**Hand-over note: painting robot for a builder of furniture finishing lines**

The customer builds finishing lines for chair factories and fits robots into them. They want a six-axis painting robot arm on its own stand, delivered with spray gun and paint pump. The same arm will also lift loaded chair racks, so it has to carry far more than a gun.

**What it must do**
- Carry 50 kg (490 N) at the tool flange, with 2,046 mm reach from the swivel axis to the wrist centre.
- Work all round its foot: a full turn.
- Swivel, shoulder and elbow at 150 deg/s or more; wrist roll and bend at 220, twist at 300.
- Bend the wrist 110 degrees either way; roll and twist it 300 degrees either way.
- Repeat a path within 0.5 mm.
- Stop mechanically at the ends of the three main axes if control fails at full load and speed.
- Restart after a weekend switched off, or after routine upkeep, without being zeroed again.

**What it must fit**
- Tools to ISO 9409-1-80-6-M8.
- Robot's foot 450 to 650 mm above the floor, to clear the conveyor.
- Stand and paint supply within 2.2 by 2.2 m; everything together under 1,200 kg.
- Concrete floor with M16 anchors, 30 kN pull each at most.
- Three-phase 200 V, about 5 kW; works air at 8 bar; paint at 120 bar or more.

**Surroundings**
Paint mist and dust, IP54, two shifts. They spray water-based paint only, and the booth is not an explosion zone.

**Business**
800 a year. This is a middle-priced product: cost counts, but a stopped line costs them more. We are a foundry and machine works. We cannot grind gear teeth, and we cut straight teeth only.

**Design reasoning**

**What the load does to the shoulder**

I start at full stretch. From the shoulder to the flange I have 870 mm of lower arm and, with the 110 mm elbow offset, 1,205 mm beyond it. The load gives 490 N × 2.075 m = 1,017 N m. My link estimates are 75 kg for the lower arm, 80 for the elbow, 25 for the forearm and 15 for the tilting wrist. They add (75 × 0.44 + 80 × 0.87 + 25 × 1.37 + 15 × 2.0) × 9.81 = 1,640 N m. The shoulder must hold about 2,650 N m.

A 4.5 kW servo motor through a 141 to 1 cycloidal reducer gives 2,570 N m continuously and 7,200 at peak. It moves the load easily, but falls 3 % short of holding it for ever at full stretch. A balancing spring would cure that, but it would be one more wearing part, in the space behind the lower arm where the paint hoses hang. I leave it out, so the miss stays open; see Load below.

Every kilogram at the elbow costs 8.5 N m here, so all castings beyond the shoulder are aluminium A356. The base is grey iron, and the turret, which takes the stops' blows, ductile iron. At 800 a year sand casting suits these large hollow pieces; dies of this size would have too few parts to pay for them. Draft, cores and 3 mm of machining stock follow from that.

**Where the wrist motors go**

Bend and twist motors at the wrist would be the simplest drive. Each weighs 3.75 kg and is 185 mm long. Moving two of them a metre outward adds 7.5 × 9.81 × 1.0 = 74 N m to a shoulder that has nothing to spare, and makes the wrist bulky inside a chair frame. I put all three 1 kW wrist motors behind the forearm, at the elbow.

The upper one rolls the forearm through spur gears of 44 and 78 teeth and a hollow 69 to 1 reducer. The second turns a 35 mm tube along the forearm, the third a 12 mm shaft inside it. Mitre gears carry both drives round the bend axis to strain-wave reducers of 80 to 1. The twist drive also passes three spur gears in one cheek.

Ground spurs and spiral bevels would run more quietly, but we can make neither. The teeth are straight, in case-hardened 16MnCr5, and each gear is lapped with its mate. Shims behind the driven mitres set the backlash.

At the bend axis the load needs 490 × 0.175 = 86 N m of the 268 available. Roll has 206 N m and twist 153, so an off-axis load may sit 153 / 490 = 0.31 m from the twist axis. The roll reducer's main bearings carry the forearm. They see about 650 N m of tilt at rest and allow 2,000. The peak torque of the shoulder or the elbow would use up that allowance, so the controller, which isn't in the model yet, must limit their acceleration. It is told the load's mass and centre, reckons the tilt from the motion of all axes together, and slows the path before the tilt passes 2,000. At full stretch each rad/s² of the shoulder adds 50 × 2.075 × 0.915 = 95 N m for the load and about 32 for forearm and wrist. Moving alone, the shoulder may then lift the load at (2,000 − 650) / 127 = 10.6 rad/s², which still reaches 170 deg/s in 0.3 s.

The elbow has a 2.2 kW motor and 125 to 1. It needs about 900 N m and has 1,110, with 3,300 at peak.

**A full turn, with cables and a stop**

With the swivel motor on the axis, the cables would have to go round the 464 mm turret disc and pay out 1.46 m a turn. I set the motor 130 mm off the axis instead. It drives a hollow 34.86 to 1 reducer through 26 and 78 teeth, 104.6 to 1 in all, and the cables rise through a fixed tube in the middle. There 550 mm of loose cores and thin encoder cables take 180 degrees each way. The drive gives 1,790 N m, 4,900 at peak. Against about 500 kg m² at full stretch, that reaches 170 deg/s in 0.3 s.

A fixed stop cannot allow a full turn. A 36 mm dog and a 30 mm stop at 238 mm radius take up 66 / 238 rad, or 16 degrees. So the dog pushes a slider 37 mm across a cradle, and the end comes at 181 degrees either way. The energy is ½ × 500 × 2.97² = 2.2 kJ, and the motor's rotor, by its size about 0.0055 kg m², adds ½ × 0.0055 × 310² = 0.3 kJ. A soft steel cup folds at about 75 kN over 28 mm, which with the slider's friction makes an estimated 2.3 kJ, 0.2 too little. It is renewed after a hit.

Shoulder and elbow have polyurethane blocks, for 1.8 and 0.46 kJ, without the 0.5 and 0.1 of their motors' rotors. They are elastic and need no renewal, but they need more room than the cradle has.

**Holding it to the floor**

The hardest blow on the stand is a shoulder stop: at most an estimated 200 kN at 0.27 m, or 54 kN m. A plain column 540 mm square, with anchors 460 mm apart, would pull 54 / (2 × 0.46) = 59 kN on each, twice what the floor allows. I choose a welded sheet-steel box, 1,560 by 1,680 mm, on two skids with anchors 1,690 by 1,320 mm apart. In the worst direction an anchor then sees about 24 kN, after the weight's help.

The sheets are 4 to 8 mm, laser-cut, with cross webs and a stiffener over each skid. The 20 mm mounting plate is faced after welding, because welding pulls it out of flat. Eight M20 bolts hold the foot. The worst takes 54,000 × 250 / 250,000 = 54 kN.

**Cables, paint and sealing**

Two cables come from the cabinet to the rear of the base. Inside, each axis has a motor cable and an encoder cable. All twelve go up through the swivel, where the motor cables run as loose cores without their jackets. Those of the elbow and wrist motors then cross the far side of the lower arm into the elbow. Two battery sockets joined by diodes let a new cell go in before the old one comes out.

An 18 to 1 pump on 8 bar gives 144 bar. Its hose runs in a sleeve with the air hoses, outside the arm. The sleeve slides through an acetal guide on the elbow, so that the bow behind the arm pays out what the wrist's roll takes up. Lip seals, O-rings and gasket close the joints, and a foam plug shuts the connector box off from the open cable tube.

**Building and servicing it**

The stand is welded, faced and painted first. Base, swivel reducer and turret go on as one unit, then the shoulder drive and lower arm, then the elbow. The wrist is built on a bench and bolted to the forearm from inside with a long driver. Gear case and motor plate follow, and the whole upper arm goes to the elbow with five M10. The harness, the covers and the paint gear come last. Reamed holes on both sides of each joint take a homing gauge. The price of the smooth forearm is that it must come off its reducer before the wrist can be changed.

**Check against the brief**

- **Load:** 50 kg is carried throughout; holding it without limit at full stretch is missed by 3 % with its centre at the flange, and by 2 % more for each 100 mm that its centre lies further out. So the controller must set the shoulder's brake while the arm waits there, and I ask the buyer for the lifting cycle, whose average must stay within 2,570 N m. The brake's 25 N m at the motor hold 25 × 141 = 3,525 N m at the shoulder.
- **Reach:** met, 145 + 870 + 1,031 = 2,046 mm.
- **Full turn:** met by the bare arm, 360 degrees between program limits. The paint hoses leave a program less, so that target is missed when painting; by how much is to be tested. The sleeve's route and slack must be worked out anew for 180 degrees each way.
- **Speed:** met by the gearing, against 150, 220 and 300; 170 deg/s on the main axes (4,000 × 6 / 141 at the shoulder), 250 in roll and bend, 350 in twist. Not shown for lifting 50 kg at full stretch: 150 deg/s then takes 2,650 × 2.62 = 6.9 kW, so the 4.5 kW motor's peak torque at 3,500 rpm must be checked with its maker.
- **Wrist range:** met by the bare arm, at 125 degrees of bend and 360 of roll and twist. With the hoses on, twist must stay well inside its range, so that target is missed when painting. A rotary union at the flange would cure it but is dear, so I ask the buyer how much twist painting needs.
- **Repeatability:** to be tested.
- **Mechanical stops:** not met yet, and to be tested. The cup is 0.2 kJ short with the load at the flange and the drive already off. With the drive still pushing, 4,900 × 28 / 238 adds 0.6 kJ, so a cup for more than 3.1 kJ is needed and wants a drop test, and dog and cradle must be checked for its force. It must be longer, not stiffer: 28 mm at 238 mm radius already slow the arm at 2.97² / (2 × 0.118) = 37 rad/s², and the load then puts 50 × 2.22 × 37 × 0.915 = 3,800 N m on the roll reducer's bearings, which allow 2,000. The cup fills its room already, so the cradle must grow with it, and each further 10 mm of stroke lets the drive add another 0.2 kJ. The polyurethane's capacity is also an estimate, and must cover the rotors too. In a full-speed elbow hit the housing may reach 173 MPa at the cable bore's edge, above the casting's yield of about 165, so the wall there must be thickened or the stop softened until it stays below, and it is inspected afterwards. A shoulder hit that ends 170 deg/s within 7 degrees slows the arm at 2.97² / (2 × 0.122) = 36 rad/s² on average. At full stretch the load then puts 50 × 2.075 × 36 × 0.915 = 3,400 N m on the roll reducer's bearings, above their 2,000, and nearly four times as much at the blow's 54 kN m peak. The elbow and roll reducers and the forearm must therefore be proved in the same test, after shoulder and elbow too get softer stops of longer stroke. With the drives still pushing, nothing may break or let the load fall at any of the three. The reducer's maker must say how far a single blow may pass the roll bearings' 2,000 N m, and they are inspected after it. That will cost shoulder and elbow some travel, but must leave the swivel its full turn.
- **Restart without zeroing:** met by the battery-backed encoders and the double sockets. Even at 10 mA for each encoder, a 64-hour weekend takes 3.8 of the cell's 8.5 Ah.
- **Tool flange:** met, six M8 and an 8 mm dowel on an 80 mm circle, round a 50 mm centring bore.
- **Foot height:** met, 550 mm.
- **Floor space:** met, about 1.98 by 1.91 m with pump and suction hose.
- **Mass:** met, about 1,000 kg against 1,200: 450 of stand and 550 of robot.
- **Anchors:** 24 kN of 30 by calculation, but not shown yet, since the estimated 200 kN blow leaves out the rotor. The softer shoulder stop must keep below that blow, and the stop test confirm it.
- **Supply:** 200 V is met, and pump and air block are made for 8 bar. About 5 kW is an estimate for normal work, to be measured, since the motors together are rated at 14.2 kW. If all axes drew their lasting current at once, the shoulder's 21 A would exceed the roughly 18 A its 4 mm² cores bear in so full a bundle. They must be thicker; the size depends on the room in plug and swivel.
- **Paint pressure:** met at the pump, 144 bar without flow; at the gun, to be tested.
- **IP54 and two-shift life:** to be tested. The lapped wrist gears will be louder than ground ones and wear sooner at top speed, about 20 m/s. Their wear must be worked out, and ground pairs bought in if they fall short.
- **Cost:** not costed; castings, reducers and motors must be priced before release.

Two limits go into the manual. The arm can reach its own deck, so the program must keep it clear. And it is not built for solvent paints in an explosion zone.

Not yet in the model below:
- Holding up release: swivel cup and cradle, shoulder and elbow stops, elbow housing, shoulder motor and cores, hose sleeve, controller, and the buyer's answers on twist and lifting cycle.

design.py (build123d, millimetres) builds the pieces and their assembly, and ends with product, the parts list, where each made piece names the folder of its shop programs. Its other words: bodies: what moves as one, the first standing still; joins: how the copies of a body hold; joints: a tree, each at 0 in the pose drawn; stops: copies that meet at the end of a range; couples: gears, screws, belts and cables; followers: pushed along until they touch; cables: drawn only; order: each copy with the way it comes from, and how far; show: about six seconds of the product at work; stands: false if it is held, hung or bolted down; mounted: what a wall, door or bench holds; pushed: stays until it is moved on; yearly: how many are made in a year; spec: the ratings, loads, sizes and flows of such a product; drives: what moves each axis; tools: tool points with their payload; harnesses: wires and cables with their ends, holds and runs, cut to length. Part 1 of 5:

FILE: design.py
"""Six-axis painting robot, 50 kg, 2046 mm reach, on its pedestal, with spray gun and paint pump.

In every link's own frame the arm points to -x, and the lower arm stands on the +y side.
"""
import math
from bisect import bisect
from functools import cache
from itertools import accumulate
from typing import NamedTuple

from build123d import *


# ---------------------------------------------------------------- axes and pose
SHOULDER_HEIGHT, SHOULDER_OFFSET = 540, 145
LOWER_ARM, ELBOW_OFFSET, FOREARM, WRIST = 870, 110, 1025, 175
POSE = {"J1": -15, "J2": 19.5, "J3": -58, "J4": 0, "J5": -47, "J6": 0}
TRAVEL = {"J1": (-180, 180), "J2": (-135, 90), "J3": (-70, 170), "J4": (-360, 360), "J5": (-125, 125), "J6": (-360, 360)}
J2_AT = (-SHOULDER_OFFSET, SHOULDER_HEIGHT)  # x, z on the turret
J3_AT = (0, LOWER_ARM)  # x, z on the lower arm
J4_AT = (0, ELBOW_OFFSET)  # y, z on the elbow

# ---------------------------------------------------------------- shop standards
PITCH = {3: 0.5, 4: 0.7, 5: 0.8, 6: 1, 8: 1.25, 10: 1.5, 12: 1.75, 16: 2, 20: 2.5, 24: 3}  # ISO 261
CLEAR = {3: 3.4, 4: 4.5, 5: 5.5, 6: 6.6, 8: 9, 10: 11, 12: 13.5, 16: 17.5, 20: 22}  # ISO 273
HEAD = {3: 5.5, 4: 7, 5: 8.5, 6: 10, 8: 13, 10: 16, 12: 18, 16: 24, 20: 30}  # ISO 4762
SOCKET = {3: 2.5, 4: 3, 5: 4, 6: 5, 8: 6, 10: 8, 12: 10, 16: 14, 20: 17}
SINK = {4: 8, 5: 10, 6: 11, 8: 15, 10: 18, 12: 20, 16: 26, 20: 40}
KEY = {14: (5, 5, 3), 16: (5, 5, 3), 19: (6, 6, 3.5), 24: (8, 7, 4), 28: (5, 3, 1.9), 30: (5, 3, 1.9), 35: (10, 8, 5)}  # DIN 6885, its low form on the tube: shaft: width, height, depth in it
WASHER = {6: (6.4, 12, 1.6), 8: (8.4, 16, 1.6), 10: (10.5, 20, 2), 12: (13, 30, 6)}  # ISO 7089, and DIN 7349 for M12: bore, diameter, thickness
DRAFT, STOCK, LEAD_IN, BACKLASH, PRESS, PILOT_PLAY = 1.5, 3, 0.5, 0.15, 0.01, 0.1
TIGHT = 2 * PRESS  # bearing housings are M7 to N7, and H7 where the ring floats
WAYS = {"+X": (1, 0, 0), "-X": (-1, 0, 0), "+Y": (0, 1, 0), "-Y": (0, -1, 0), "+Z": (0, 0, 1), "-Z": (0, 0, -1)}


# ---------------------------------------------------------------- kinds of machined feature
class Seat(NamedTuple):
    """A round face or bore that looks along up: its floor lies at level and its mouth rise above that. island leaves a spigot."""
    name: str
    up: str
    level: float
    d: float
    rise: float
    at: tuple = (0, 0)
    fit: bool = False
    island: float = 0


class Flat(NamedTuple):
    """A milled face, pocket or keyway between the limits u and v, with corners of radius r."""
    name: str
    up: str
    level: float
    u: tuple
    v: tuple
    rise: float
    r: float = 11


class Holes(NamedTuple):
    """Holes from level inward: "tap", "clear" (for that screw), "drill" or "ream". sink is the height of a counterbore above level, and run_out how far the drill goes past the reamer."""
    name: str
    up: str
    level: float
    at: list
    kind: str
    size: float
    depth: float
    sink: float = 0
    sink_d: float = 0
    run_out: float = 1


class Groove(NamedTuple):
    """An undercut in a bore, from level to rise above it."""
    name: str
    up: str
    level: float
    d: float
    rise: float
    bore: float
    at: tuple = (0, 0)


class Motor(NamedTuple):
    """An AC servo motor; lengths run back from the flange face."""
    name: str
    frame: float
    flange: float
    stator: float
    brake: float
    length: float
    cap: float
    pilot: float
    pcd: float
    screw: int
    shaft: int
    shaft_length: float
    end_thread: int
    grams: tuple


class Reducer(NamedTuple):
    """A reducer unit; heights run from the seat of its flange toward the output."""
    name: str
    od: float
    flange: float
    pilot: float
    below: float
    body: float
    top: float
    out_d: float
    out_z: float
    bolts: tuple
    out_bolts: tuple
    grams: tuple


def ring(pcd, count, at=(0, 0), start=None):
    """Evenly spaced points on a bolt circle, half a step off the first axis unless start is given."""
    return [polar(pcd / 2, (180 / count if start is None else start) + 360 * k / count, at) for k in range(count)]


def polar(radius, angle, at=(0, 0)):
    return (at[0] + radius * math.cos(math.radians(angle)), at[1] + radius * math.sin(math.radians(angle)))


def grid(us, vs):
    return [(u, v) for u in us for v in vs]


def gauge_hole(up, level, at, depth=7):
    """One on each side of every joint. With the axis at zero the two lie in one plane with it, and take the pins of the homing gauge"""
    return Holes("gauge hole", up, level, [at], "ream", 6, depth, run_out=0.2)


def chamfered(profile, size=LEAD_IN):
    """A turned profile (r, z), anticlockwise, with a lead-in at each square outside corner."""
    out = []
    for a, b, c in zip(profile[-1:] + profile, profile, profile[1:] + profile[:1]):
        p, q = Vector(*b) - Vector(*a), Vector(*c) - Vector(*b)
        if b[0] > 4 and abs(p.dot(q)) < 1e-6 and p.cross(q).Z > 0 and min(p.length, q.length) > 2.5 * size:
            out += [(v.X, v.Y) for v in (Vector(*b) - p.normalized() * size, Vector(*b) + q.normalized() * size)]
        else:
            out.append(b)
    return out


def sleeve(bore, od, z0, z1):
    return [(bore / 2, z0), (od / 2, z0), (od / 2, z1), (bore / 2, z1)]


# ---------------------------------------------------------------- drives: bolts are (circle, count, thread)
MAIN_MOTOR = Motor("AC servo motor 200 V 4.5 kW, 21.5 N m, 4000 rpm, 180 frame, with 24 V brake of 25 N m and absolute encoder", 180, 20, 160, 220, 285, 116, 114.3, 200, 12, 35, 79, 10, (14500, 6000, 3800, 700))
ELBOW_MOTOR = Motor("AC servo motor 200 V 2.2 kW, 10.5 N m, 4000 rpm, 130 frame, with 24 V brake and absolute encoder", 130, 12, 112, 152, 188, 84, 110, 145, 8, 24, 55, 8, (6200, 2600, 1800, 400))
WRIST_MOTOR = Motor("AC servo motor 200 V 1 kW, 3.2 N m, 6000 rpm, 80 frame, with 24 V brake and absolute encoder", 80, 8, 125, 160, 185, 76, 70, 90, 6, 19, 40, 6, (2100, 900, 600, 150))
J1_GEAR = Reducer("cycloidal reducer, hollow, size 200, 34.86 to 1, 1960 N m, with main bearings", 372, 94, 310, 10, 372, 94, 260, 102, (340, 12, 12), (200, 9, 16), (26000, 27500, 2500))
J2_GEAR = Reducer("cycloidal reducer, size 320, 141 to 1, 3136 N m, with main bearings", 325, 28, 284, 40, 284, 70, 245, 85, (304, 16, 12), (200, 16, 12), (15000, 28300, 1000))
J3_GEAR = Reducer("cycloidal reducer, size 160, 125 to 1, 1600 N m, with main bearings", 238, 25, 202, 33, 202, 60, 179, 71, (220, 12, 10), (145, 12, 12), (7600, 14000, 500))
J4_GEAR = Reducer("cycloidal reducer, hollow, size 170, 69 to 1, 420 N m, bore 46, sealed, with two main roller bearings for 2000 N m of tilt", 175, 14, 140, 60, 140, 22, 120, 31, (158, 12, 8), (98, 12, 8), (3800, 5300, 1600))
J5_GEAR = Reducer("strain wave reducer, unit 40, 80 to 1, 268 N m, with crossed roller bearing", 160, 16, 110, 4, 127, 58, 100, 62, (144, 8, 8), (68, 8, 10), (3400, 1050, 550))
J6_GEAR = Reducer("strain wave reducer, short unit 32, 80 to 1, 153 N m, with crossed roller bearing", 138, 12, 90, 3, 112, 35, 90, 39, (125, 12, 6), (61, 12, 5), (1600, 750, 300))
OUTPUT_RINGS = {J1_GEAR: (140, 3), J2_GEAR: (140, 3), J3_GEAR: (90, 3), J4_GEAR: (83, 2), J5_GEAR: (40, 2), J6_GEAR: (40, 2)}  # bore, cord
J1_RATIO, J2_RATIO, J3_RATIO, J4_RATIO, WRIST_RATIO = 34.86, 141, 125, 69, 80
SWIVEL_MODULE, SWIVEL_TEETH = 2.5, (26, 78)
WRIST_MODULE, WRIST_TEETH = 1.5, (44, 78)  # the pinion comes out through its motor's pilot bore
TRAIN_MODULE, TRAIN_TEETH = 2, 22
# The wrist gears run at 10 to 20 m/s. After hardening and the grinding of its seats each is lapped with its mate, which takes out the quench's distortion;
MITRE_MODULE, BEND_MITRE, TWIST_MITRE = 2.5, (22, 9), (16, 7)  # teeth, face width
SWIVEL_CENTRES = SWIVEL_MODULE * sum(SWIVEL_TEETH) / 2
WRIST_CENTRES = WRIST_MODULE * sum(WRIST_TEETH) / 2
TRAIN_CENTRES = TRAIN_MODULE * TRAIN_TEETH
BEARINGS = {"6817": (85, 110, 13), "6911": (55, 80, 13), "6908": (40, 62, 12), "6812": (60, 78, 10), "6906": (30, 47, 9), "6005": (25, 47, 12),
            "6201": (12, 32, 10), "6001": (12, 28, 8), "6801": (12, 21, 5), "6200": (10, 30, 9)}

# ---------------------------------------------------------------- pedestal
PEDESTAL_X, PEDESTAL_Y, PEDESTAL_HIGH = (-660, 900), 840, 430
TOP_SHEET, WEB_SHEET, SIDE_SHEET = 8, 6, 4
WEB_X = (PEDESTAL_X[0], -214 - WEB_SHEET, 214, PEDESTAL_X[1] - WEB_SHEET)
SKID, SKID_WALL, SKID_X, SKID_Y = 100, 4, (-880, 900), 660
PLATE, PLATE_THICK, PLATE_STOCK = 540, 20, 2  # the stock is faced off after welding, which leaves the seat flat to 0.1
DECK = SKID + PEDESTAL_HIGH
FOOT_BOLTS = grid((-200, 200), (-150, 150)) + grid((-150, 150), (-200, 200))
FOOT_DOWELS = grid((-90,), (-215, 215))
PLATE_CUTS = [Flat("robot seat", "+Z", PLATE_THICK, (-PLATE / 2 - 20, PLATE / 2 + 20), (-PLATE / 2 - 20, PLATE / 2 + 20), PLATE_STOCK, 32),
              Holes("foot bolts", "+Z", PLATE_THICK, FOOT_BOLTS, "tap", 20, PLATE_THICK + 6), Holes("dowels", "+Z", PLATE_THICK, FOOT_DOWELS, "ream", 12, PLATE_THICK + 2),
              Holes("clamping holes", "+Z", PLATE_THICK, grid((-160, 160), (-160, 160)), "clear", 6, PLATE_THICK + 1)]  # under the foot
ANCHOR_PAD = (80, 82, 12)  # welded into each end of the skids, to carry the anchor's pull to their side walls
SKID_CUTS = [Holes("floor anchors", "-Z", 0, [(SKID_X[0] + 45, 0), (SKID_X[1] - 45, 0)], "clear", 16, SKID_WALL + 2)]  # a spanner reaches them through the open ends

# ---------------------------------------------------------------- base
FOOT, FOOT_CORNER, FOOT_THICK = 232, 188, 25
BASE_R, BASE_TOP, BASE_CEILING, BASE_WALL = 205, 128, 102, 18
DUCT_END, DUCT_Y, BOX_FLOOR = 300, 112, 8
TURRET_SEAT = 226
CARRIER_SEAT = TURRET_SEAT - J1_GEAR.out_z
TUBE_D, TUBE_BORE, TUBE_TOP = 70, 62, 326
STOP_RADIUS, DOG_D, DOG_LENGTH = 238, 36, 24
DOG_SEAT, STOP_PRESS = 48, 0.05  # the dog is pressed in at its full diameter
# The swivel stop: the dog pushes the slider's horn against a steel cup, which folds up at about 75 kN over 28 mm and is then renewed.
# With the slider's friction that is 2.3 kJ; the arm brings 2.2 kJ at full load, reach and speed. The slider's long foot takes the tilting couple under the cradle's ledges
CRADLE, CRADLE_END, TUNNEL, CRADLE_WINDOW = (220, 100, 71), 14, (60, 20), 48  # length, width, height; end wall; width, height; width
SLIDER_TRAVEL, SLIDER_PLAY = 37, 0.2
SLIDER_FOOT, SLIDER_HORN = (100, TUNNEL[0] - 2 * SLIDER_PLAY, TUNNEL[1] - SLIDER_PLAY), (30, CRADLE_WINDOW - 1, 94)
CRADLE_ROOM = CRADLE[0] / 2 - CRADLE_END
BUFFER_D, BUFFER_WALL, BUFFER_STEM, BUFFER_HEIGHT = 35, 2.5, 12, 53
BUFFER_LENGTH = CRADLE_ROOM - SLIDER_TRAVEL - SLIDER_HORN[0] / 2
CRADLE_BOLTS, CRADLE_DOWELS = grid((-97, 97), (-38.5, 38.5)), [(-62, 40), (62, -40)]
CLIP_REACH = 36
CONDUIT, CONDUIT_OD = 36, 42  # corrugated polyamide, round the harness between the cable tube and the mast clip
BUNDLE_D, MAST_D, RISER_D = 25, 35, 30  # the covered harness in the base and up the arm, at the mast clip, and between the turret motors
BASE_CLIP, CLIP_ANGLE, CLIP_ANGLE_Z = (236, CLIP_REACH), (100, 40, 65, 8), 62  # the clip hangs on 40 mm of EN 10056 angle, screwed on through the connector box
DUCT_PLUG_X, DUCT_PLUG_THICK = 180, 20
FOOT_HOLES = Holes("foot bolts", "+Z", FOOT_THICK, FOOT_BOLTS, "clear", 20, FOOT_THICK + 5, 10)
CARRIER_HOLES = Holes("carrier screws", "-Z", BASE_CEILING, ring(*J1_GEAR.out_bolts[:2]), "clear", 16, 32)
TUBE_HOLES = Holes("tube screws", "-Z", BASE_CEILING, ring(88, 4), "tap", 5, 12)
CLIP_ANGLE_X, CLIP_ANGLE_BOLTS = DUCT_END + BOX_FLOOR + CLIP_ANGLE[3], grid((-10, 10), (55,))
ANGLE_HOLES = Holes("clip angle screws", "+X", DUCT_END, [(CLIP_REACH + u, CLIP_ANGLE_Z + v) for u, v in CLIP_ANGLE_BOLTS], "tap", 6, 14)
CLIP_ANGLE_CUTS = [Holes("base screws", "-X", 0, CLIP_ANGLE_BOLTS, "clear", 6, CLIP_ANGLE[3] + 1), Holes("clip screw", "-Z", 0, [(CLIP_ANGLE_X - BASE_CLIP[0], 0)], "tap", 8, CLIP_ANGLE[3] + 3)]
BOX_HOLES = Holes("box screws", "+X", DUCT_END, grid((-101, 101), (32, 98)), "tap", 6, 14)
BASE_JIG_HOLES = [Holes("dowels", "+Z", FOOT_THICK + 3, FOOT_DOWELS, "ream", 12, FOOT_THICK + 7), Holes("clamping holes", "+Z", BASE_TOP + STOCK, ring(300, 4), "tap", 10, 29),
                  gauge_hole("+Y", BASE_R + 1, (0, 110))]
BASE_CUTS = [
    Flat("mounting face", "-Z", 0, (-FOOT - 20, DUCT_END + 20), (-FOOT - 20, FOOT + 20), STOCK + 1, 32),
    Seat("ceiling", "-Z", BASE_CEILING, 240, STOCK + 1),
    Seat("tube O-ring", "-Z", BASE_CEILING + 2.4, TUBE_D + 8, 2.4),
    CARRIER_HOLES, TUBE_HOLES,
    *BASE_JIG_HOLES,
    Flat("deck", "+Z", BASE_TOP, (-FOOT, DUCT_END + 20), (-FOOT, FOOT), STOCK + 1, 32),
    Seat("carrier pilot", "+Z", CARRIER_SEAT, J1_GEAR.out_d + PILOT_PLAY, BASE_TOP - CARRIER_SEAT, fit=True),
    Seat("tube bore", "+Z", BASE_CEILING - 1, TUBE_D + 0.06, CARRIER_SEAT - BASE_CEILING + 1, fit=True),
    FOOT_HOLES,
    Holes("cradle screws", "+Z", BASE_TOP, [(STOP_RADIUS - v, u) for u, v in CRADLE_BOLTS], "tap", 12, 23),
    Holes("cradle dowels", "+Z", BASE_TOP, [(STOP_RADIUS - v, u) for u, v in CRADLE_DOWELS], "ream", 12, 24),
    Flat("box face", "+X", DUCT_END, (-DUCT_Y - 20, DUCT_Y + 20), (-20, BASE_TOP + 20), STOCK + 4, 32),
    BOX_HOLES, ANGLE_HOLES]
CABLE_TUBE = chamfered([(TUBE_BORE / 2 + 5, -6), (50, -6), (50, 0), (TUBE_D / 2, 0), (TUBE_D / 2, TUBE_TOP - BASE_CEILING - 3), (TUBE_D / 2 - 1, TUBE_TOP - BASE_CEILING),
                        (TUBE_BORE / 2 + 2, TUBE_TOP - BASE_CEILING), (TUBE_BORE / 2, TUBE_TOP - BASE_CEILING - 4), (TUBE_BORE / 2, 2)])
CABLE_TUBE_CUTS = [Holes("screws", "-Z", -6, TUBE_HOLES.at, "clear", 5, 7)]
TUBE_LINER = [(28, -30), (30.5, -30), (TUBE_BORE / 2 + 0.1, -28), (TUBE_BORE / 2 + 0.1, 0), (34, 0), (34, 2), (33, 3), (29, 3), (26.5, 1.5), (25, -2), (25, -22)]  # keeps the harness off the steel mouth
CRADLE_SCREWS = Holes("base screws", "+Z", 50, CRADLE_BOLTS, "clear", 12, 51, CRADLE[2] - 50)
CRADLE_CUTS = [Flat("tunnel", "-Z", TUNNEL[1], (-CRADLE[0] / 2 - 12, CRADLE[0] / 2 + 12), (-TUNNEL[0] / 2, TUNNEL[0] / 2), TUNNEL[1]),
               *(Flat("window", up, level, (-CRADLE_ROOM, CRADLE_ROOM), (-CRADLE_WINDOW / 2, CRADLE_WINDOW / 2), rise, 8.5) for up, level, rise in (("-Z", 36, 36 - TUNNEL[1]), ("+Z", 35, CRADLE[2] - 35))), CRADLE_SCREWS]
CRADLE_JIG_HOLES = [Holes("dowels", "-Z", 0, CRADLE_DOWELS, "ream", 12, 17, run_out=0.2),
                    *(Holes("buffer stem", up, sum(WAYS[up]) * CRADLE[0] / 2, [(0, BUFFER_HEIGHT)], "drill", BUFFER_STEM, CRADLE_END + 1) for up in ("+X", "-X"))]
STOP_BUFFER = chamfered([(0, 0.5 - CRADLE_END), (BUFFER_STEM / 2 - 0.05, 0.5 - CRADLE_END), (BUFFER_STEM / 2 - 0.05, 0), (BUFFER_D / 2 - 2, 0), (BUFFER_D / 2, 0.5), (BUFFER_D / 2, BUFFER_LENGTH),
                         (BUFFER_D / 2 - BUFFER_WALL, BUFFER_LENGTH), (BUFFER_D / 2 - BUFFER_WALL, 3), (0, 3)])
STOP_BUFFER_CUTS = [Holes("end screw", "-Z", 0.5 - CRADLE_END, [(0, 0)], "tap", 5, 11)]
STOP_DOG = chamfered([*sleeve(0, DOG_D + STOP_PRESS, -DOG_SEAT, 0)[:3], (DOG_D / 2, 0), (DOG_D / 2, DOG_LENGTH), (0, DOG_LENGTH)], 1.3)
STOP_DOG_CUTS = [Holes("puller thread", "+Z", DOG_LENGTH, [(0, 0)], "tap", 10, 13)]

# ---------------------------------------------------------------- connector box
BOX_END, BOX_Y, BOX_Z, BATTERY_Y, BATTERY_TOP, BOX_WALL, PANEL = 392, 165, (6, 140), 105, 215, 12, 6
SOCKET_AT = [(-95, 73), (55, 73)]  # 57 between the housings, for their levers
EARTH_AT, EARTH_SEAT, EARTH_BOLTS = (130, 73), 320, grid((0,), (-36, 36))
BOARD_AT, BOARD_SIZE, BOARD_HOLES = (40, 172), (80, 44), grid((-35, 35), (-17, 17))
CELL_AT = (-55, 180)
PANEL_HOLES = Holes("connector plate screws", "+X", BOX_END, grid((-BOX_Y + 6, BOX_Y - 6), (36, 110)) + grid((-60, 60), (BOX_Z[0] + 6,)), "tap", 5, 12)
HATCH_HOLES = Holes("battery plate screws", "+X", BOX_END, grid((-BATTERY_Y + 6, BATTERY_Y - 6), (155, 192)), "tap", 5, 12)
BOX_SCREWS = Holes("base screws", "+X", DUCT_END + BOX_FLOOR, BOX_HOLES.at, "clear", 6, BOX_FLOOR + 3, 2, 14)
EARTH_HOLES = Holes("earth bar screws", "+X", EARTH_SEAT, [(EARTH_AT[0] + u, EARTH_AT[1] + v) for u, v in EARTH_BOLTS], "tap", 6, 12)
BOX_CUTS = [Flat("base face", "-X", DUCT_END, (-BOX_Y - 20, BOX_Y + 20), (-15, BATTERY_TOP + 20), STOCK, 32),
            Flat("rim", "+X", BOX_END, (-BOX_Y - 20, BOX_Y + 20), (-15, BATTERY_TOP + 20), STOCK, 32), PANEL_HOLES, HATCH_HOLES, BOX_SCREWS,
            Flat("earth bar seat", "+X", EARTH_SEAT, (112, 142), (24, 122), STOCK, 9), EARTH_HOLES,
            Flat("clip angle seat", "+X", DUCT_END + BOX_FLOOR, (CLIP_REACH - 26, CLIP_REACH + 26), (88, 132), STOCK, 9), Holes("clip angle screws", "+X", DUCT_END + BOX_FLOOR, ANGLE_HOLES.at, "clear", 6, BOX_FLOOR + 3)]
SOCKET_SCREWS = grid((-51.5, 51.5), (-16, 16))  # heavy-duty housing, size 16 B
CONNECTOR_PLATE_CUTS = [Holes("socket screws", "+Z", PANEL, [(y + u, z + v) for y, z in SOCKET_AT for u, v in SOCKET_SCREWS], "tap", 4, PANEL + 2),
                        Holes("box screws", "+Z", PANEL, PANEL_HOLES.at, "clear", 5, PANEL + 1)]
BATTERY_PLATE_CUTS = [Holes("standoffs", "+Z", PANEL, [(BOARD_AT[0] + u, BOARD_AT[1] + v) for u, v in BOARD_HOLES], "tap", 3, PANEL + 2),
                      Holes("battery clip", "+Z", PANEL, [(CELL_AT[0], CELL_AT[1] - 24)], "tap", 5, PANEL + 2), Holes("box screws", "+Z", PANEL, HATCH_HOLES.at, "clear", 5, PANEL + 1)]

# ---------------------------------------------------------------- turret
DISC_R, TURRET_DECK, TOWER_TOP, TOWER_R = 232, 277, 418, 70
J1_MOTOR_AT, TABLE_X = (SWIVEL_CENTRES, 0), (45, 225)
CHEEK_Y, J2_MOTOR_SEAT = (-12, 105), 45
CHEEK = [(-42, 250, 14), (-42, 385, 40), (28, 455, 90), (28, 640, 90), (-45, 738, 70), (-150, 750, 200), (-268, 738, 45), (-338, 600, 160), (-330, 480, 140), (-182, 335, 60), (-175, 250, 14)]
MOTOR_BAY = [(-42, 640, 14), (-245, 640, 14), (-245, 570, 6), (-312, 570, 8), (-303, 480, 110), (-205, 385, 70), (-90, 385, 40), (-42, 435, 30)]
CHIN = [(262, -207, -20, -158, 100, 2.4, 0), (300, -203, -28, -142, 100, 2.4, 0), (335, -203, -40, -100, 96, 2.4, 0), (360, -214, -50, -58, 84, 2.6, 0), (384, -230, -60, -26, 70, 3, 0)]
TURRET_WALL, CORE_WINDOW = 14, (-142, 302)
ARCH_HOLLOW = [(-28, 470, 14), (14, 470, 14), (14, 635, 76), (-53, 724, 56), (-150, 736, 186), (-259, 724, 31), (-292, 654, 12), (-28, 654, 36)]
NECK_HOLLOW = [(-58, 277, 8), (-58, 371, 10), (-190, 371, 8), (-166, 340, 50), (-162, 277, 8)]
BAY_WINDOWS = [((-230, -160), (625, 670)), ((-130, -70), (625, 670)), ((-55, -15), (500, 570)), ((-175, -105), (355, 400))]  # x, z: the hollows' cores hang on the motor bay's, and are emptied here
CHIN_HOLLOW = [(14, 274, 8), (-118, 274, 9), (-108, 300, 20), (-60, 338, 20), (14, 360, 8)]
EYE_AT, EYE_SEAT = (-282, -32), 632
DOG_AT, DOG_LUG = (-STOP_RADIUS, 0), ((-265, -190), 35)
# Two anvils cast on the disc carry the J2 bumpers: one under the shoulder, the other a pillar beside the tower
ANVIL, ANVIL_END, ANVIL_SEAT = [(-134, 244, 8), (6, 244, 8), (6, 286, 10), (-38, 322, 14), (-38, 359, 8), (-77, 359, 8), (-77, 286, 4), (-134, 286, 8)], 206, (-70, 279)
ANVIL_PAD = [(-64, 244, 3), (-8, 244, 3), (-8, 284, 5), (-40, 317, 3), (-64, 317, 3)]  # for the harness clip
PILLAR_X, PILLAR_END, BUMPER_Y = 125, 205, 160
PILLAR = [(PILLAR_X + side * half, z, r) for side in (1, -1) for half, z, r in ((19, 244, 8), (19, 366, 24), (52, 392, 8), (52, TOWER_TOP + 7, 7))[::side]]
ARM_RELIEF, ARM_RELIEF_Y = [(-250, 190), (-197, 190), (-117, 290), (-250, 290)], 111  # lets the lower arm swing on to J2 -144, into its bumper
PINION_BEARING = 305
MAST_CLIP = Holes("mast and conduit clips", "-Y", CHEEK_Y[0], [(-30, 605), (-30, 462)], "tap", 8, 16)
CONDUIT_RISE, CONDUIT_DROP, CONDUIT_BEND = 113, 12, (230, 27)  # straight above and below its clip; radius and angle toward the cable tube
TURRET_CLIPS = [Holes("riser clip", "-Y", -120, [(-CLIP_REACH, 410)], "tap", 8, 16), Holes("deck clip", "+Z", TURRET_DECK + 8, [(184, -124)], "tap", 8, 16, 8, 46),
                Holes("pillar clip", "+Y", PILLAR_END, [(PILLAR_X, 336)], "tap", 8, 16), Holes("shoulder clip", "+Y", ANVIL_END + 20, [(-48, 306)], "tap", 8, 16)]
BUMPER_PITCH, FRONT_BUMPER_SCREWS = 42, 318
BUMPER_ROWS = (BUMPER_Y - BUMPER_PITCH / 2, BUMPER_Y + BUMPER_PITCH / 2)
ANVIL_HOLES = [Holes("front bumper screws", "-X", ANVIL_SEAT[0], grid(BUMPER_ROWS, (FRONT_BUMPER_SCREWS,)), "tap", 8, 16), Holes("rear bumper screws", "+Z", TOWER_TOP, grid((PILLAR_X,), BUMPER_ROWS), "tap", 8, 16)]
ANVIL_REBATE = Flat("front bumper seat", "+Y", 116, (-150, ANVIL_SEAT[0]), (ANVIL_SEAT[1], 372), ANVIL_END - 116)
J1_CASE_HOLES = Holes("reducer screws", "-Z", TURRET_SEAT, ring(*J1_GEAR.bolts[:2]), "tap", 12, 24)
J1_MOTOR_HOLES = Holes("swivel motor screws", "+Z", TOWER_TOP, ring(MAIN_MOTOR.pcd, 4, J1_MOTOR_AT), "tap", 12, 33)
J2_CASE_HOLES = Holes("shoulder reducer screws", "+Y", CHEEK_Y[1], ring(*J2_GEAR.bolts[:2], J2_AT), "tap", 12, 26)
J2_MOTOR_HOLES = Holes("shoulder motor screws", "-Y", J2_MOTOR_SEAT, ring(MAIN_MOTOR.pcd, 4, J2_AT), "tap", 12, 24)
HUMP_HOLES = Holes("cover screws", "-Y", -95, [(100, 405), (165, 405)], "tap", 6, 14)
TURRET_PLUGS = [Holes("swivel grease ports", "+Z", TURRET_DECK + 1, grid((20,), (-140, 140)), "tap", 10, 44), Holes("shoulder grease inlet", "-Y", J2_MOTOR_SEAT - 1, [(-270, 525)], "tap", 10, 26, 4, 18),
                Holes("core vent", "+Z", 748, [(-105, 16)], "tap", 10, 23)]
TURRET_JIG_HOLES = [TURRET_PLUGS[0], TURRET_PLUGS[2], MAST_CLIP, TURRET_CLIPS[0], *TURRET_CLIPS[2:], ANVIL_HOLES[0], gauge_hole("+Y", DISC_R, (0, 241), 6), gauge_hole("-X", -332, (85, SHOULDER_HEIGHT), 8)]
TURRET_CUTS = [
    Flat("underside", "-Z", TURRET_SEAT, (-DISC_R - 50, DISC_R + 20), (-DISC_R - 20, DISC_R + 20), 8, 32),
    Seat("reducer pilot", "-Z", TURRET_SEAT + 12, J1_GEAR.pilot + PILOT_PLAY, 12, fit=True),
    Seat("wheel room", "-Z", 282, 208, 4),
    Seat("centre gear bearing", "-Z", 297, 110 - TIGHT, 15, fit=True),
    Seat("bearing relief", "-Z", 299, 100, 2),
    Seat("tube seal", "-Z", 310, 90, 11, fit=True),
    Seat("tube passage", "-Z", 330, TUBE_D + 2, 20),
    Seat("stop dog", "-Z", TURRET_SEAT + DOG_SEAT, DOG_D, DOG_SEAT, DOG_AT, fit=True),
    J1_CASE_HOLES,
    Flat("cheek face", "+Y", CHEEK_Y[1], (-365, 60), (368, 775), STOCK + 1, 32),
    Seat("shoulder reducer pilot", "+Y", 62, J2_GEAR.pilot + PILOT_PLAY, CHEEK_Y[1] - 62, J2_AT, fit=True),
    Seat("input seal", "+Y", 40, 72, 22, J2_AT, fit=True),
    J2_CASE_HOLES, ANVIL_REBATE,
    Flat("shoulder motor face", "-Y", J2_MOTOR_SEAT, (J2_AT[0] - 94, J2_AT[0] + 94), (J2_AT[1] - 94, J2_AT[1] + 94), STOCK + 1),
    Seat("shoulder motor pilot", "-Y", J2_MOTOR_SEAT + 5, MAIN_MOTOR.pilot, 5, J2_AT, fit=True),
    J2_MOTOR_HOLES, HUMP_HOLES._replace(sink=5, sink_d=24), TURRET_PLUGS[1],
    Flat("swivel motor face", "+Z", TOWER_TOP, (TABLE_X[0] - 1, TABLE_X[1] + 7), (-108, 108), 7, 9),
    Seat("swivel motor pilot", "+Z", TOWER_TOP - 5, MAIN_MOTOR.pilot, 5, J1_MOTOR_AT, fit=True),
    Seat("pinion bearing", "+Z", PINION_BEARING - 9, 80 + TIGHT, 27, J1_MOTOR_AT, fit=True),
    Flat("rear bumper seat", "+Z", TOWER_TOP, (PILLAR_X - 58, PILLAR_X + 58), (98, PILLAR_END + 8), 7, 9), ANVIL_HOLES[1],
    J1_MOTOR_HOLES, TURRET_CLIPS[1], *TURRET_JIG_HOLES,
    Holes("eye bolt", "+Z", EYE_SEAT, [EYE_AT], "tap", 16, 31, 6, 38)]
HUMP, HUMP_Y, COVER_WALL = [(62, 281, 18), (244, 281, 22), (244, 440, 85), (62, 440, 18)], (-112, -185), 5
HUMP_SCREWS = Holes("screws", "-Y", HUMP_Y[1] + 10, HUMP_HOLES.at, "clear", 6, 42, 11)
HUMP_FIXING = Holes("fixing point for a hose clip", "+X", 243.2, [(-140, 350)], "tap", 6, COVER_WALL + 3)
HUMP_CUTS = [HUMP_SCREWS, Holes("screws, inner end", "+Y", HUMP_HOLES.level, HUMP_HOLES.at, "clear", 6, 42)]
SWIVEL_WHEEL_SEAT, SWIVEL_FACE = 252, 25
SWIVEL_R = SWIVEL_MODULE * (SWIVEL_TEETH[1] + 2) / 2
SWIVEL_WHEEL = chamfered([(45, 0), (SWIVEL_R, 0), (SWIVEL_R, SWIVEL_FACE), (74, SWIVEL_FACE), (74, SWIVEL_FACE - 9), (45, SWIVEL_FACE - 9)])
SWIVEL_WHEEL_CUTS = [Holes("screws", "+Z", SWIVEL_FACE - 9, ring(126, 6), "clear", 8, SWIVEL_FACE - 8)]
SWIVEL_PINION = chamfered([(22, 0), (35, 0), (35, 29), (29.2, 29), (29.2, 55), (27.5 + PRESS, 55), (27.5 + PRESS, 68), (27, 70), (27, 162), (17.5, 162), (17.5, 88), (22, 88)])

# ---------------------------------------------------------------- lower arm
ARM_NEAR, ARM_PARTING, ARM_FAR, ARM_WALL = 110, 152, 218, 12
ARM_ROWS = [(z, x0, x1, 116, y1, 6, ARM_PARTING) for z, x0, x1, y1 in (
    (20, -120, 110, 204), (100, -150, 88, 210), (190, -168, 58, 214), (280, -164, 47, 214), (370, -158, 48, 214), (510, -149, 64, 214), (640, -138, 80, 212), (760, -127, 96, 202), (860, -110, 100, 190))]
ELBOW_FACE, ELBOW_HUB_FAR = 95, 200
J2_FACE, J3_FACE = CHEEK_Y[1] + J2_GEAR.out_z, ELBOW_FACE + J3_GEAR.out_z
SHOULDER_HUB = [(0, ARM_NEAR, 0), (177, ARM_NEAR, 3), (178, ARM_PARTING, 0), (177.5, 166, 20), (142, ARM_FAR, 20), (0, ARM_FAR, 0)]
SHOULDER_CUP = [(0, 80, 0), (166, 80, 0), (168, ARM_NEAR + 1, 0), (166, 150, 6), (147, 178, 6), (135, J2_FACE - 6, 6), (0, J2_FACE - 6, 0)]
ARM_LANDS = [[(-190, 60), (-116, 60), (-140, 205), (-160, 275), (-190, 275)], [(90, 150), (40, 150), (24, 230), (24, 320), (44, 385), (90, 385)],
             [(-160, 640), (-132, 640), (-108, 715), (-98, 830), (-160, 830)], [(130, 570), (66, 570), (60, 640), (80, 830), (130, 830)]]  # x, z: the walls are thickened where the bumpers strike
ARM_PAD = ((-85, -25), (195, 245))  # raised on the near face, over the shoulder
ELBOW_HUB = [(0, ARM_NEAR, 0), (133, ARM_NEAR, 3), (134, ARM_PARTING, 0), (133.5, 166, 18), (108, ELBOW_HUB_FAR, 18), (0, ELBOW_HUB_FAR, 0)]
ELBOW_CUP = [(0, 80, 0), (122, 80, 0), (124, ARM_NEAR + 1, 0), (122.5, 136, 6), (104, J3_FACE - 6, 6), (0, J3_FACE - 6, 0)]
HATCH_X, HATCH_Z, HATCH_SHEET = (-104, 4), (262, 634), 3
ARM_WINDOWS = [(-50, 340), (-50, 556)]
HATCH_SCREWS = Holes("cover screws", "+Y", ARM_FAR, grid((HATCH_X[0] + 10, HATCH_X[1] - 10), (282, 385, 511, 614)), "tap", 6, 11)
ARM_CLIPS = Holes("clip screws", "+Y", ARM_FAR, [(-30 - CLIP_REACH, 425), (-30 - CLIP_REACH, 471)], "tap", 8, 22)
J2_OUT_HOLES = Holes("shoulder screws", "+Y", ARM_FAR - 13, ring(*J2_GEAR.out_bolts[:2]), "clear", 12, 24, 14, 32)
J3_OUT_HOLES = Holes("elbow screws", "+Y", ELBOW_HUB_FAR - 14, ring(*J3_GEAR.out_bolts[:2], J3_AT), "clear", 12, 29, 16, 32)
ARM_PLUGS = [Holes("shoulder grease outlet", "+Y", ARM_FAR - 1, [(0, 0)], "tap", 10, 37, 2, 18), Holes("elbow grease outlet", "+Y", ELBOW_HUB_FAR - 1, [J3_AT], "tap", 10, 43, 2, 18)]
ARM_CUTS = [
    Seat("shoulder pilot", "-Y", J2_FACE, J2_GEAR.out_d + PILOT_PLAY, 6, fit=True),
    Seat("elbow pilot", "-Y", J3_FACE, J3_GEAR.out_d + PILOT_PLAY / 2, 6, J3_AT, fit=True),
    Flat("cover face", "+Y", ARM_FAR, (HATCH_X[0] - 6, HATCH_X[1] + 6), (HATCH_Z[0] - 6, HATCH_Z[1] + 6), STOCK + 1),
    J2_OUT_HOLES, J3_OUT_HOLES, HATCH_SCREWS, ARM_CLIPS, *ARM_PLUGS, gauge_hole("-X", -178, (140, 0)), gauge_hole("+Z", LOWER_ARM + 134, (0, 140))]
# The bumpers meet the lower arm at J2 -136 and 91, and at J3 -71 and 171. Squeezed by 35 to 45 %, in 5 to 8 degrees,
# they take the loaded arm at full speed: 1.8 kJ at J2, and 0.46 kJ at J3
BUMPER_FOOT = ANVIL_SEAT[1] - FRONT_BUMPER_SCREWS
BUMPERS = {  # section (x, z) on its seat, length, places of the screws along it, their thread, and the floor under their washers
    "Front bumper": ([(BUMPER_FOOT + 8, 0), (34, 0), (34, 43), (-18, 75), (BUMPER_FOOT, 58), (BUMPER_FOOT, 8)], 85, (-BUMPER_PITCH / 2, BUMPER_PITCH / 2), 8, 10),
    "Rear bumper": ([(-45, 0), (45, 0), (45, 65), (-45, 65)], 85, (-BUMPER_PITCH / 2, BUMPER_PITCH / 2), 8, 10),
    "Elbow bumper": ([(-25, 0), (25, 0), (25, 52), (-25, 39)], 70, (0,), 6, 10)}


def bumper_holes(name):
    corners, _, rows, thread, floor = BUMPERS[name]
    return Holes("screws", "+Z", floor, grid((0,), rows), "clear", thread, floor + 1, max(c[1] for c in corners) - floor, WASHER[thread][1] + 1)


# ---------------------------------------------------------------- elbow: sections are (x, y0, y1, z0, z1, near radius, far radius, taper)
MOTOR_FACE, MOTOR_PLATE, J3_MOTOR_SEAT, DRUM_R, ELBOW_WALL = -160, 12, 45, 130, 9
CASE_FACE, NOSE = MOTOR_FACE - MOTOR_PLATE, -262
PLATE_SECTION = (-145, ELBOW_FACE, -46, 248, 80, 30, 5)
HOUSING_SECTIONS = [(MOTOR_FACE - 8, -145, ELBOW_FACE + 2, -41, 248, 80, 30, 5), (-80, -143, ELBOW_FACE + 2, -98, 254, 80, 30, 5), (36, -140, ELBOW_FACE + 2, -118, 250, 80, 30, 5)]
CASE_SECTIONS = [(CASE_FACE + 2, *PLATE_SECTION), (-200, -143, 94, -31, 246, 80, 36, 5), (-220, -133, 93.5, -15, 241, 80, 52, 4), (-238, -108, 93, 3, 219, 87, 78, 2), (NOSE - 2, -92, 92, 18, 202, 90, 90, 0)]
ROLL_ANGLE = 116
ROLL_AT, BEND_AT = polar(WRIST_CENTRES, ROLL_ANGLE, J4_AT), polar(WRIST_CENTRES, 180, J4_AT)
WINDOW = [(-140, 20, 10), (-88, 20, 10), (-108, -70, 20), (-108, -170, 0), (70, -170, 0), (70, 203, 0), (-140, 203, 0)]
MOTOR_OPENING = [(-175, 66, 0), (44, 66, 6), (44, 154, 6), (4, 154, 4), (4, 236, 8), (-88, 236, 8), (-88, 203, 3), (-175, 203, 0)]
CASE_BOLTS, CASE_DOWELS = [(66, 208), (22, 224), (68, 18), (-15, -20), (-95, 36)], [(72, 160), (25, 0)]
ELBOW_WEB = [(-150, -100, 0), (-96, -100, 0), (-96, 228, 10), (-150, 228, 0)]  # x, z: merges the front wall into the drum, and takes the stop block's screws
SIDE_WALL, CABLE_TROUGH = 15, 66  # the far wall over the drum, and y of the trough in which the harness turns to the rear
GUSSET, GUSSET_Z = [(-145, -115, 0), (-134, -115, 0), (-73, 24, 20), (-73, 50, 0), (-145, 50, 0)], ((-52, -32), (45, 65))  # x, y: two ribs brace the front wall on the drum
BLOCK_AT, STOP_BLOCK, CABLE_BORE, ELBOW_BUMPER_Y = (-130, 177), (60, 92, 88), 40, 53  # the J3 stop; the harness enters the elbow through its bore
BLOCK_BOLTS, BLOCK_DOWELS = [(-17, 34), (17, 34), (17, -34)], [(-17, -33), (0, 32)]
BLOCK_SEATS = [("+Y", STOP_BLOCK[1] / 2, (-5, ELBOW_BUMPER_Y)), ("+X", STOP_BLOCK[0] / 2, (-21, ELBOW_BUMPER_Y))]  # of its two bumpers
BLOCK_SCREWS = Holes("housing screws", "+Z", STOP_BLOCK[2], BLOCK_BOLTS, "clear", 12, STOP_BLOCK[2] + 1)
STOP_BLOCK_CUTS = [Seat("cable bore", up, STOP_BLOCK[2] / 2 - sum(WAYS[up]), CABLE_BORE, STOP_BLOCK[2] / 2 + 1, fit=True) for up in ("-Z", "+Z")]
STOP_BLOCK_JIG_HOLES = [BLOCK_SCREWS, Holes("dowels", "-Z", 0, BLOCK_DOWELS, "ream", 12, 14, run_out=0.2), *(Holes("bumper screw", up, level, [at], "tap", 6, 11) for up, level, at in BLOCK_SEATS)]
BLOCK_HOLES = [Holes(name, "+Y", ELBOW_FACE, [(BLOCK_AT[0] + u, BLOCK_AT[1] - v) for u, v in at], kind, 12, depth)
               for name, at, kind, depth in (("stop block screws", BLOCK_BOLTS, "tap", 35), ("stop block dowels", BLOCK_DOWELS, "ream", 19))]
EARS = Holes("rear cover screws", "+Y", ELBOW_FACE, [(58, 170), (150, 30), (108, -108)], "tap", 6, 13)
J3_CASE_HOLES = Holes("reducer screws", "+Y", ELBOW_FACE, ring(*J3_GEAR.bolts[:2]), "tap", 10, 24)
J3_MOTOR_HOLES = Holes("motor screws", "-Y", J3_MOTOR_SEAT, ring(ELBOW_MOTOR.pcd, 4), "tap", 8, 21)
GUIDE_D, GUIDE_REACH = 56, 42  # of the hose guide and its clip
HOOD_CLIP = Holes("hose clip", "+Z", 255, [(-10, GUIDE_REACH)], "tap", 8, 26, 6, 40)
ELBOW_EYE = Holes("eye bolt", "-Y", -124, [(-133, -40)], "tap", 8, 16, 14, 24)
HOOD_TIE = Holes("harness clip", "+Y", ELBOW_FACE, [(38, 168)], "tap", 8, 38)
ELBOW_PARTING = 67
ELBOW_PLUG = Holes("grease inlet", "-Y", J3_MOTOR_SEAT, [(0, -84)], "tap", 10, 22, 4, 18)
ELBOW_GAUGE_HOLE = gauge_hole("+Y", ELBOW_FACE, (0, 148), SIDE_WALL + 2)
ELBOW_CUTS = [
    Flat("far face", "+Y", ELBOW_FACE, (-185, 190), (-155, 275), STOCK + 1, 32),
    Seat("reducer pilot", "+Y", 60, J3_GEAR.pilot + PILOT_PLAY / 2, ELBOW_FACE - 60, fit=True),
    Seat("input seal", "+Y", 40, 52, 20, fit=True),
    Seat("cable bore", "+Y", J3_MOTOR_SEAT - 2, CABLE_BORE, ELBOW_FACE - J3_MOTOR_SEAT + 2, BLOCK_AT), *BLOCK_HOLES,
    J3_CASE_HOLES, EARS, Holes("ears, right through", "+Y", ELBOW_FACE, EARS.at, "drill", 5, 36), HOOD_TIE, ELBOW_GAUGE_HOLE,
    Flat("motor face", "-Y", J3_MOTOR_SEAT, (-68, 68), (-68, 68), STOCK + 1),
    Seat("motor pilot", "-Y", J3_MOTOR_SEAT + 5, ELBOW_MOTOR.pilot, 5, fit=True),
    J3_MOTOR_HOLES, ELBOW_EYE, ELBOW_PLUG,
    Flat("front face", "-X", MOTOR_FACE, (-165, 120), (-70, 270), 8, 32),
    Holes("gear case screws", "-X", MOTOR_FACE, CASE_BOLTS, "tap", 10, 24), Holes("dowels", "-X", MOTOR_FACE, CASE_DOWELS, "ream", 8.05, 11),
    HOOD_CLIP]
J4_SEAT = NOSE + 8
CASE_SCREWS = Holes("housing screws", "-X", -195, CASE_BOLTS, "clear", 10, 27, 52, 22)
J4_FIXED_HOLES = Holes("reducer screws", "+X", J4_SEAT + 15, ring(*J4_GEAR.out_bolts[:2], J4_AT), "clear", 8, 25)
PLATE_SCREWS = Holes("motor plate screws", "+X", CASE_FACE, [(-126, 168), (-92, 222), (46, 233), (82, 125), (82, 62), (55, -22), (-66, -14), (-127, 54)], "tap", 6, 13)  # all round the gasket
PLATE_GRIP = 5.5  # their heads are sunk in the motor plate
CASE_PLUG = Holes("grease inlet", "-Y", -140, [(-184, 122)], "tap", 10, 14, 8, 18)
CASE_JIG_HOLES = [Holes("grease outlet", "+Y", ELBOW_FACE, [(-184, 100)], "tap", 10, 19), gauge_hole("-Y", -95, (NOSE + 8, ELBOW_OFFSET), 9)]
GEAR_CASE_CUTS = [
    Flat("rear face", "+X", CASE_FACE, (-165, 120), (-70, 270), STOCK, 32),
    Seat("screw room", "+X", J4_SEAT + 15, 118, 29, J4_AT),
    Seat("input seal", "+X", J4_SEAT - 2, 80, 17, J4_AT, fit=True),
    Seat("roll pinion room", "+X", -210, 78, 38, ROLL_AT),
    Seat("bend pinion room", "+X", -193, 78, 21, BEND_AT),
    *(Seat("end screw room", "+X", -219, 32, rise, at) for at, rise in ((ROLL_AT, 9), (BEND_AT, 26))),
    J4_FIXED_HOLES, PLATE_SCREWS, Holes("dowels", "+X", CASE_FACE, CASE_DOWELS, "ream", 8, 11),
    Flat("nose", "-X", NOSE, (-115, 115), (-5, 225), STOCK, 32),
    Seat("reducer pilot", "-X", J4_SEAT, J4_GEAR.out_d, J4_SEAT - NOSE, J4_AT, fit=True), CASE_SCREWS, CASE_PLUG, *CASE_JIG_HOLES]
MOTOR_PLATE_CUTS = [
    *(Seat("motor pilot", "+Z", -0.5, WRIST_MOTOR.pilot, MOTOR_PLATE + 0.5, at, fit=True) for at in (ROLL_AT, BEND_AT)),
    Seat("tube bearing", "+Z", -0.5, 47 - TIGHT, MOTOR_PLATE + 0.5, J4_AT, fit=True),
    Holes("motor screws", "+Z", MOTOR_PLATE, [p for at in (ROLL_AT, BEND_AT, J4_AT) for p in ring(WRIST_MOTOR.pcd, 4, at)], "tap", 6, MOTOR_PLATE + 2.5),
    Holes("housing screws", "+Z", MOTOR_PLATE, CASE_BOLTS, "clear", 10, MOTOR_PLATE + 1), Holes("gear case screws", "+Z", PLATE_GRIP, PLATE_SCREWS.at, "clear", 6, PLATE_GRIP + 1, MOTOR_PLATE - PLATE_GRIP),
    Holes("dowels", "+Z", MOTOR_PLATE, CASE_DOWELS, "ream", 8, MOTOR_PLATE + 1)]
SPACER_LENGTH = 70
MOTOR_SPACER = chamfered([(21, -2), (23.46, -2), (23.46, 0), (52, 0), (52, SPACER_LENGTH), (35, SPACER_LENGTH), (35, SPACER_LENGTH - 4), (21, SPACER_LENGTH - 4)])
MOTOR_SPACER_CUTS = [Holes("motor screws", "+Z", SPACER_LENGTH, ring(WRIST_MOTOR.pcd, 4), "clear", 6, SPACER_LENGTH + 1),
                     *(Flat("side", up, 40 * (1 if "+" in up else -1), (-50, 50), (-16, SPACER_LENGTH + 16), 12.5, 32) for up in ("+X", "-X", "+Y", "-Y")),
                     Holes("key hole for the coupling", "-Y", -40, [(0, 16)], "drill", 12, 24)]
REAR_COVER = [(-104, -92, 26), (-25, -142, 60), (34, -146, 30), (120, -187, 90), (222, -189, 80), (279, -145, 34), (281, -65, 6), (379, -47, 26), (368, 140, 200), (350, 219, 40), (76, 250, 40), (-10, 208, 30), (-104, 60, 30)]
REAR_COVER_Y = (-158, -110, ELBOW_FACE + COVER_WALL)  # near face, seam, far face
COVER_EDGE, LID_CREASE, LID_SLOPE = 19, -36, 24
LID_FRONT = Plane((LID_CREASE, REAR_COVER_Y[0], 0), z_dir=(*polar(1, 90 - LID_SLOPE), 0))
COVER_MOUTH = [(-200, -130), (-88, -78), (-72, 14), (50, 14), (35, 205), (35, 300), (-200, 300)]

LID_BOSSES, LID_BOSS_ANGLES = [(110, 234), (300, 213), (365, -10), (170, -176), (5, -132)], (84, 84, 3, -91, -94)
LID_SCREWS = Holes("screws", "-Y", REAR_COVER_Y[1] - 18, LID_BOSSES, "clear", 6, 19, 32)
REAR_COVER_CUTS = [Holes("housing screws", "+Y", REAR_COVER_Y[2], EARS.at, "clear", 6, COVER_WALL + 1), Holes("lid screws", "-Y", REAR_COVER_Y[1], LID_BOSSES, "tap", 6, 14)]

# ---------------------------------------------------------------- wrist drive gears and shafts
PINION_R, WHEEL_R = (WRIST_MODULE * (z + 2) / 2 for z in WRIST_TEETH)
PINION_LENGTH, SHAFT_SHOULDER, PINION_SEAT = 32, 6, 15  # the last two from the motor's flange; an end screw clamps pinion and spacer against the shoulder
WRIST_PINION = chamfered([(9.5, 0), (PINION_R, 0), (PINION_R, 14), (19, 14), (19, PINION_LENGTH), (9.5, PINION_LENGTH)])
PINION_SPACER = chamfered(sleeve(19.1, 28, 0, PINION_SEAT - SHAFT_SHOULDER))
ROLL_WHEEL = chamfered([(32, -3), (37, -3), (37, 26), (WHEEL_R, 26), (WHEEL_R, 38), (21, 38), (21, 25), (19, 25), (19, 0), (32, 0)])
ROLL_WHEEL_CUTS = [Holes("screws", "+Z", 28, ring(55, 6), "clear", 4, 29, 10)]
BEND_WHEEL = chamfered([(15, 0), (19.5, 0), (19.5, 8), (WHEEL_R, 8), (WHEEL_R, 20), (18.5, 20), (18.5, 25), (15, 25)])
TUBE_ENDS, TUBE_STEPS = (50, FOREARM - 158), (81, FOREARM - 196)  # from the wrist centre; the front end floats by 1 mm in its pinion
SEAL_TRACK = (TUBE_STEPS[1] - 20, TUBE_STEPS[1])
BEND_TUBE = chamfered([(11, TUBE_ENDS[0]), (13.98, TUBE_ENDS[0]), (13.98, TUBE_STEPS[0]), (17.5, TUBE_STEPS[0]), (17.5, SEAL_TRACK[0]), *[(16, z) for z in SEAL_TRACK],
                       (15 + PRESS / 2, TUBE_STEPS[1]), (15 + PRESS / 2, TUBE_ENDS[1]), (11, TUBE_ENDS[1]), (9.5, TUBE_ENDS[1] - 1.5), (9.5, TUBE_ENDS[0] + 1.5)])
TWIST_SHAFT, TWIST_ENDS, TWIST_PIN = 12, (18, FOREARM - 132), 29.5
TWIST_STEPS = [(TWIST_SHAFT + PRESS, TWIST_ENDS[0], 46), (TWIST_SHAFT - PRESS, 46, TWIST_ENDS[1] - 4)]  # diameter, from, to
TWIST_PROFILE = [(0, TWIST_ENDS[0]), *[(d / 2, z) for d, *ends in TWIST_STEPS for z in ends], (3, TWIST_ENDS[1]), (0, TWIST_ENDS[1])]  # its cone finds the steady bearings
STEADY_DEPTH = 205
STEADY_BEARINGS = (TUBE_ENDS[0] + STEADY_DEPTH - BEARINGS["6801"][2], TUBE_ENDS[1] - STEADY_DEPTH)  # on them the twist shaft and its tube whirl together at 6700 rpm; the shaft runs at 4700
SHIM = 0.5  # behind each driven mitre gear; picked in steps of 0.05 to set the backlash
WAVE_HUB = {g: 14 + g.below for g in (J5_GEAR, J6_GEAR)}  # above the reducer's seat: the end of the wave generator, and the tail bearing in the output's bore
TAIL_BEARING = {J5_GEAR: 45, J6_GEAR: 25}
TAIL_SPACERS = {name: sleeve(10.2, 16, WAVE_HUB[g], TAIL_BEARING[g]) for name, g in (("Bend spacer", J5_GEAR), ("Output spacer", J6_GEAR))}


def keyseat(shaft, middle, length):
    width, _, depth = KEY[shaft]
    return Flat("keyseat", "+X", shaft / 2 - depth, (-width / 2, width / 2), (middle - length / 2, middle + length / 2), depth, width / 2)


def mitre_rim(teeth, face):
    """Corners (r, z) of a mitre gear's toothed rim, whose cone has its apex at the origin: heel root, heel tip, toe tip, toe root."""
    r, m = MITRE_MODULE * teeth / 2, MITRE_MODULE / math.sqrt(2)
    toe = 1 - face / (r * math.sqrt(2))
    tip, root = (r + m, m - r), (r - 1.6 * m, -r - 1.6 * m)
    return [root, tip, (tip[0] * toe, tip[1] * toe), (root[0] * toe, root[1] * toe)]


BEND_RIM, TWIST_RIM = mitre_rim(*BEND_MITRE), mitre_rim(*TWIST_MITRE)
BEND_TUBE_CUTS = [keyseat(28, 65, 20), keyseat(30, TUBE_STEPS[1] + 13, 20),
                  *(Holes(name, up, end, [(0, 0)], kind, d, STEADY_DEPTH - short, run_out=0.2) for up, end in zip(("-Z", "+Z"), TUBE_ENDS) for name, kind, d, short in (("way in", "drill", 21.5, 10), ("bearing seat", "ream", 21 - PRESS, 0)))]
BEND_PINION = chamfered([(14, -80), (20 + PRESS, -80), (20 + PRESS, -49.85), (18.8, -49.85), (18.8, -48), (20 + PRESS, -48), (20 + PRESS, -36), (23, -36), (23, BEND_RIM[0][1]), *BEND_RIM,
                         (16 + PRESS, BEND_RIM[3][1]), (16 + PRESS, -45), (14, -45)])
BEND_MITRE_SHAFT = chamfered([(0, -105.5), (5 + PRESS / 2, -105.5), (5 + PRESS / 2, -69.5), (7, -69.5), (7, -47.5), (20 + PRESS / 2, -47.5), (20 + PRESS / 2, SHIM - 36), (23, SHIM - 36),
                              (23, BEND_RIM[0][1]), *BEND_RIM, (15, -27), (0, -27)])
BEND_MITRE_CUTS = [Holes("end screw", "-Z", -105.5, [(0, 0)], "tap", 5, 12), keyseat(14, -59, 16)]
TWIST_PINION = chamfered([(6, -35), (9, -35), (9, TWIST_RIM[0][1]), *TWIST_RIM, (6, TWIST_RIM[3][1])])
TWIST_PINION_CUTS = [Holes("cross pin", "+X", 9, [(0, -TWIST_PIN)], "drill", 4, 19)]
TWIST_SHAFT_CUTS = [Holes("cross pin", "+X", TWIST_SHAFT / 2, [(0, TWIST_PIN)], "drill", 4, TWIST_SHAFT + 1)]
CROSS_MITRE_SHAFT = chamfered([(0, -83.5), (8, -83.5), (8, -59.5), (12.5 + PRESS / 2, -59.5), (12.5 + PRESS / 2, SHIM - 36), (15, SHIM - 36), (15, TWIST_RIM[0][1]), *TWIST_RIM, (0, TWIST_RIM[3][1])])
CROSS_MITRE_CUTS = [Holes("end screw", "-Z", -83.5, [(0, 0)], "tap", 5, 12), keyseat(16, -72, 16)]
OUTPUT_MITRE_SHAFT = chamfered([(0, -69.5), (5 + PRESS / 2, -69.5), (5 + PRESS / 2, -52.5), (7, -52.5), (7, -32.5), (15 + PRESS / 2, -32.5), (15 + PRESS / 2, SHIM - 24), (TWIST_RIM[0][0], SHIM - 24),
                                *TWIST_RIM, (0, TWIST_RIM[3][1])])
OUTPUT_MITRE_CUTS = [Holes("end screw", "-Z", -69.5, [(0, 0)], "tap", 5, 12), keyseat(14, -43, 16)]
TRAIN_R = TRAIN_MODULE * (TRAIN_TEETH + 2) / 2
TRAIN_GEAR = chamfered([(8, 0), (TRAIN_R, 0), (TRAIN_R, 12), (15, 12), (15, 24), (8, 24)])
IDLER_GEAR = chamfered([(12, 0), (TRAIN_R, 0), (TRAIN_R, 12), (14 - PRESS, 12), (14 - PRESS, 2), (12, 2)])
IDLER_POST = chamfered([(2.75, -1.8), (6, -1.8), (6, 0), (8, 0), (8, 12), (6, 12), (6, 19.8), (2.75, 19.8)])

# ---------------------------------------------------------------- forearm and wrist: x runs back from the wrist centre
WRIST_JOINT, WRIST_SPIGOT, ROOT = 190, 4, FOREARM + J4_SEAT - J4_GEAR.out_z
FOREARM_SKIN = [(0, WRIST_JOINT - 11, 0), (52, WRIST_JOINT - 3, 0), (52, WRIST_JOINT + 16, 10), (50.5, WRIST_JOINT + 24, 10), (50.5, 492, 200), (79, 628, 80), (79, ROOT - 30, 8), (88, ROOT - 22, 4), (88, ROOT + 2, 0), (0, ROOT + 14, 0)]
FOREARM_CORE = [(0, WRIST_JOINT - 64, 0), (25, WRIST_JOINT - 60, 0), (25, WRIST_JOINT + 21, 0), (43.5, WRIST_JOINT + 21, 3), (43.5, 494, 200), (71.5, 630, 70), (71.5, ROOT - 20, 4), (67, ROOT - 14, 4), (67, ROOT + 70, 0), (0, ROOT + 80, 0)]
WRIST_BOLTS, WRIST_DOWELS, WRIST_FLANGE = ring(74, 12), ring(86, 2, start=0), 18  # a long straight driver reaches the screws through the forearm, before the J4 reducer closes it
FOREARM_PAD = ((ROOT - 40, ROOT - 12), (-91, -76))  # for the homing gauge's hole
DRAIN_AT = (640, -33)
FOREARM_JIG_HOLES = [Holes("drain", "-Y", -78, [DRAIN_AT], "tap", 10, 24), gauge_hole("-Y", FOREARM_PAD[1][0], (sum(FOREARM_PAD[0]) / 2, 0))]
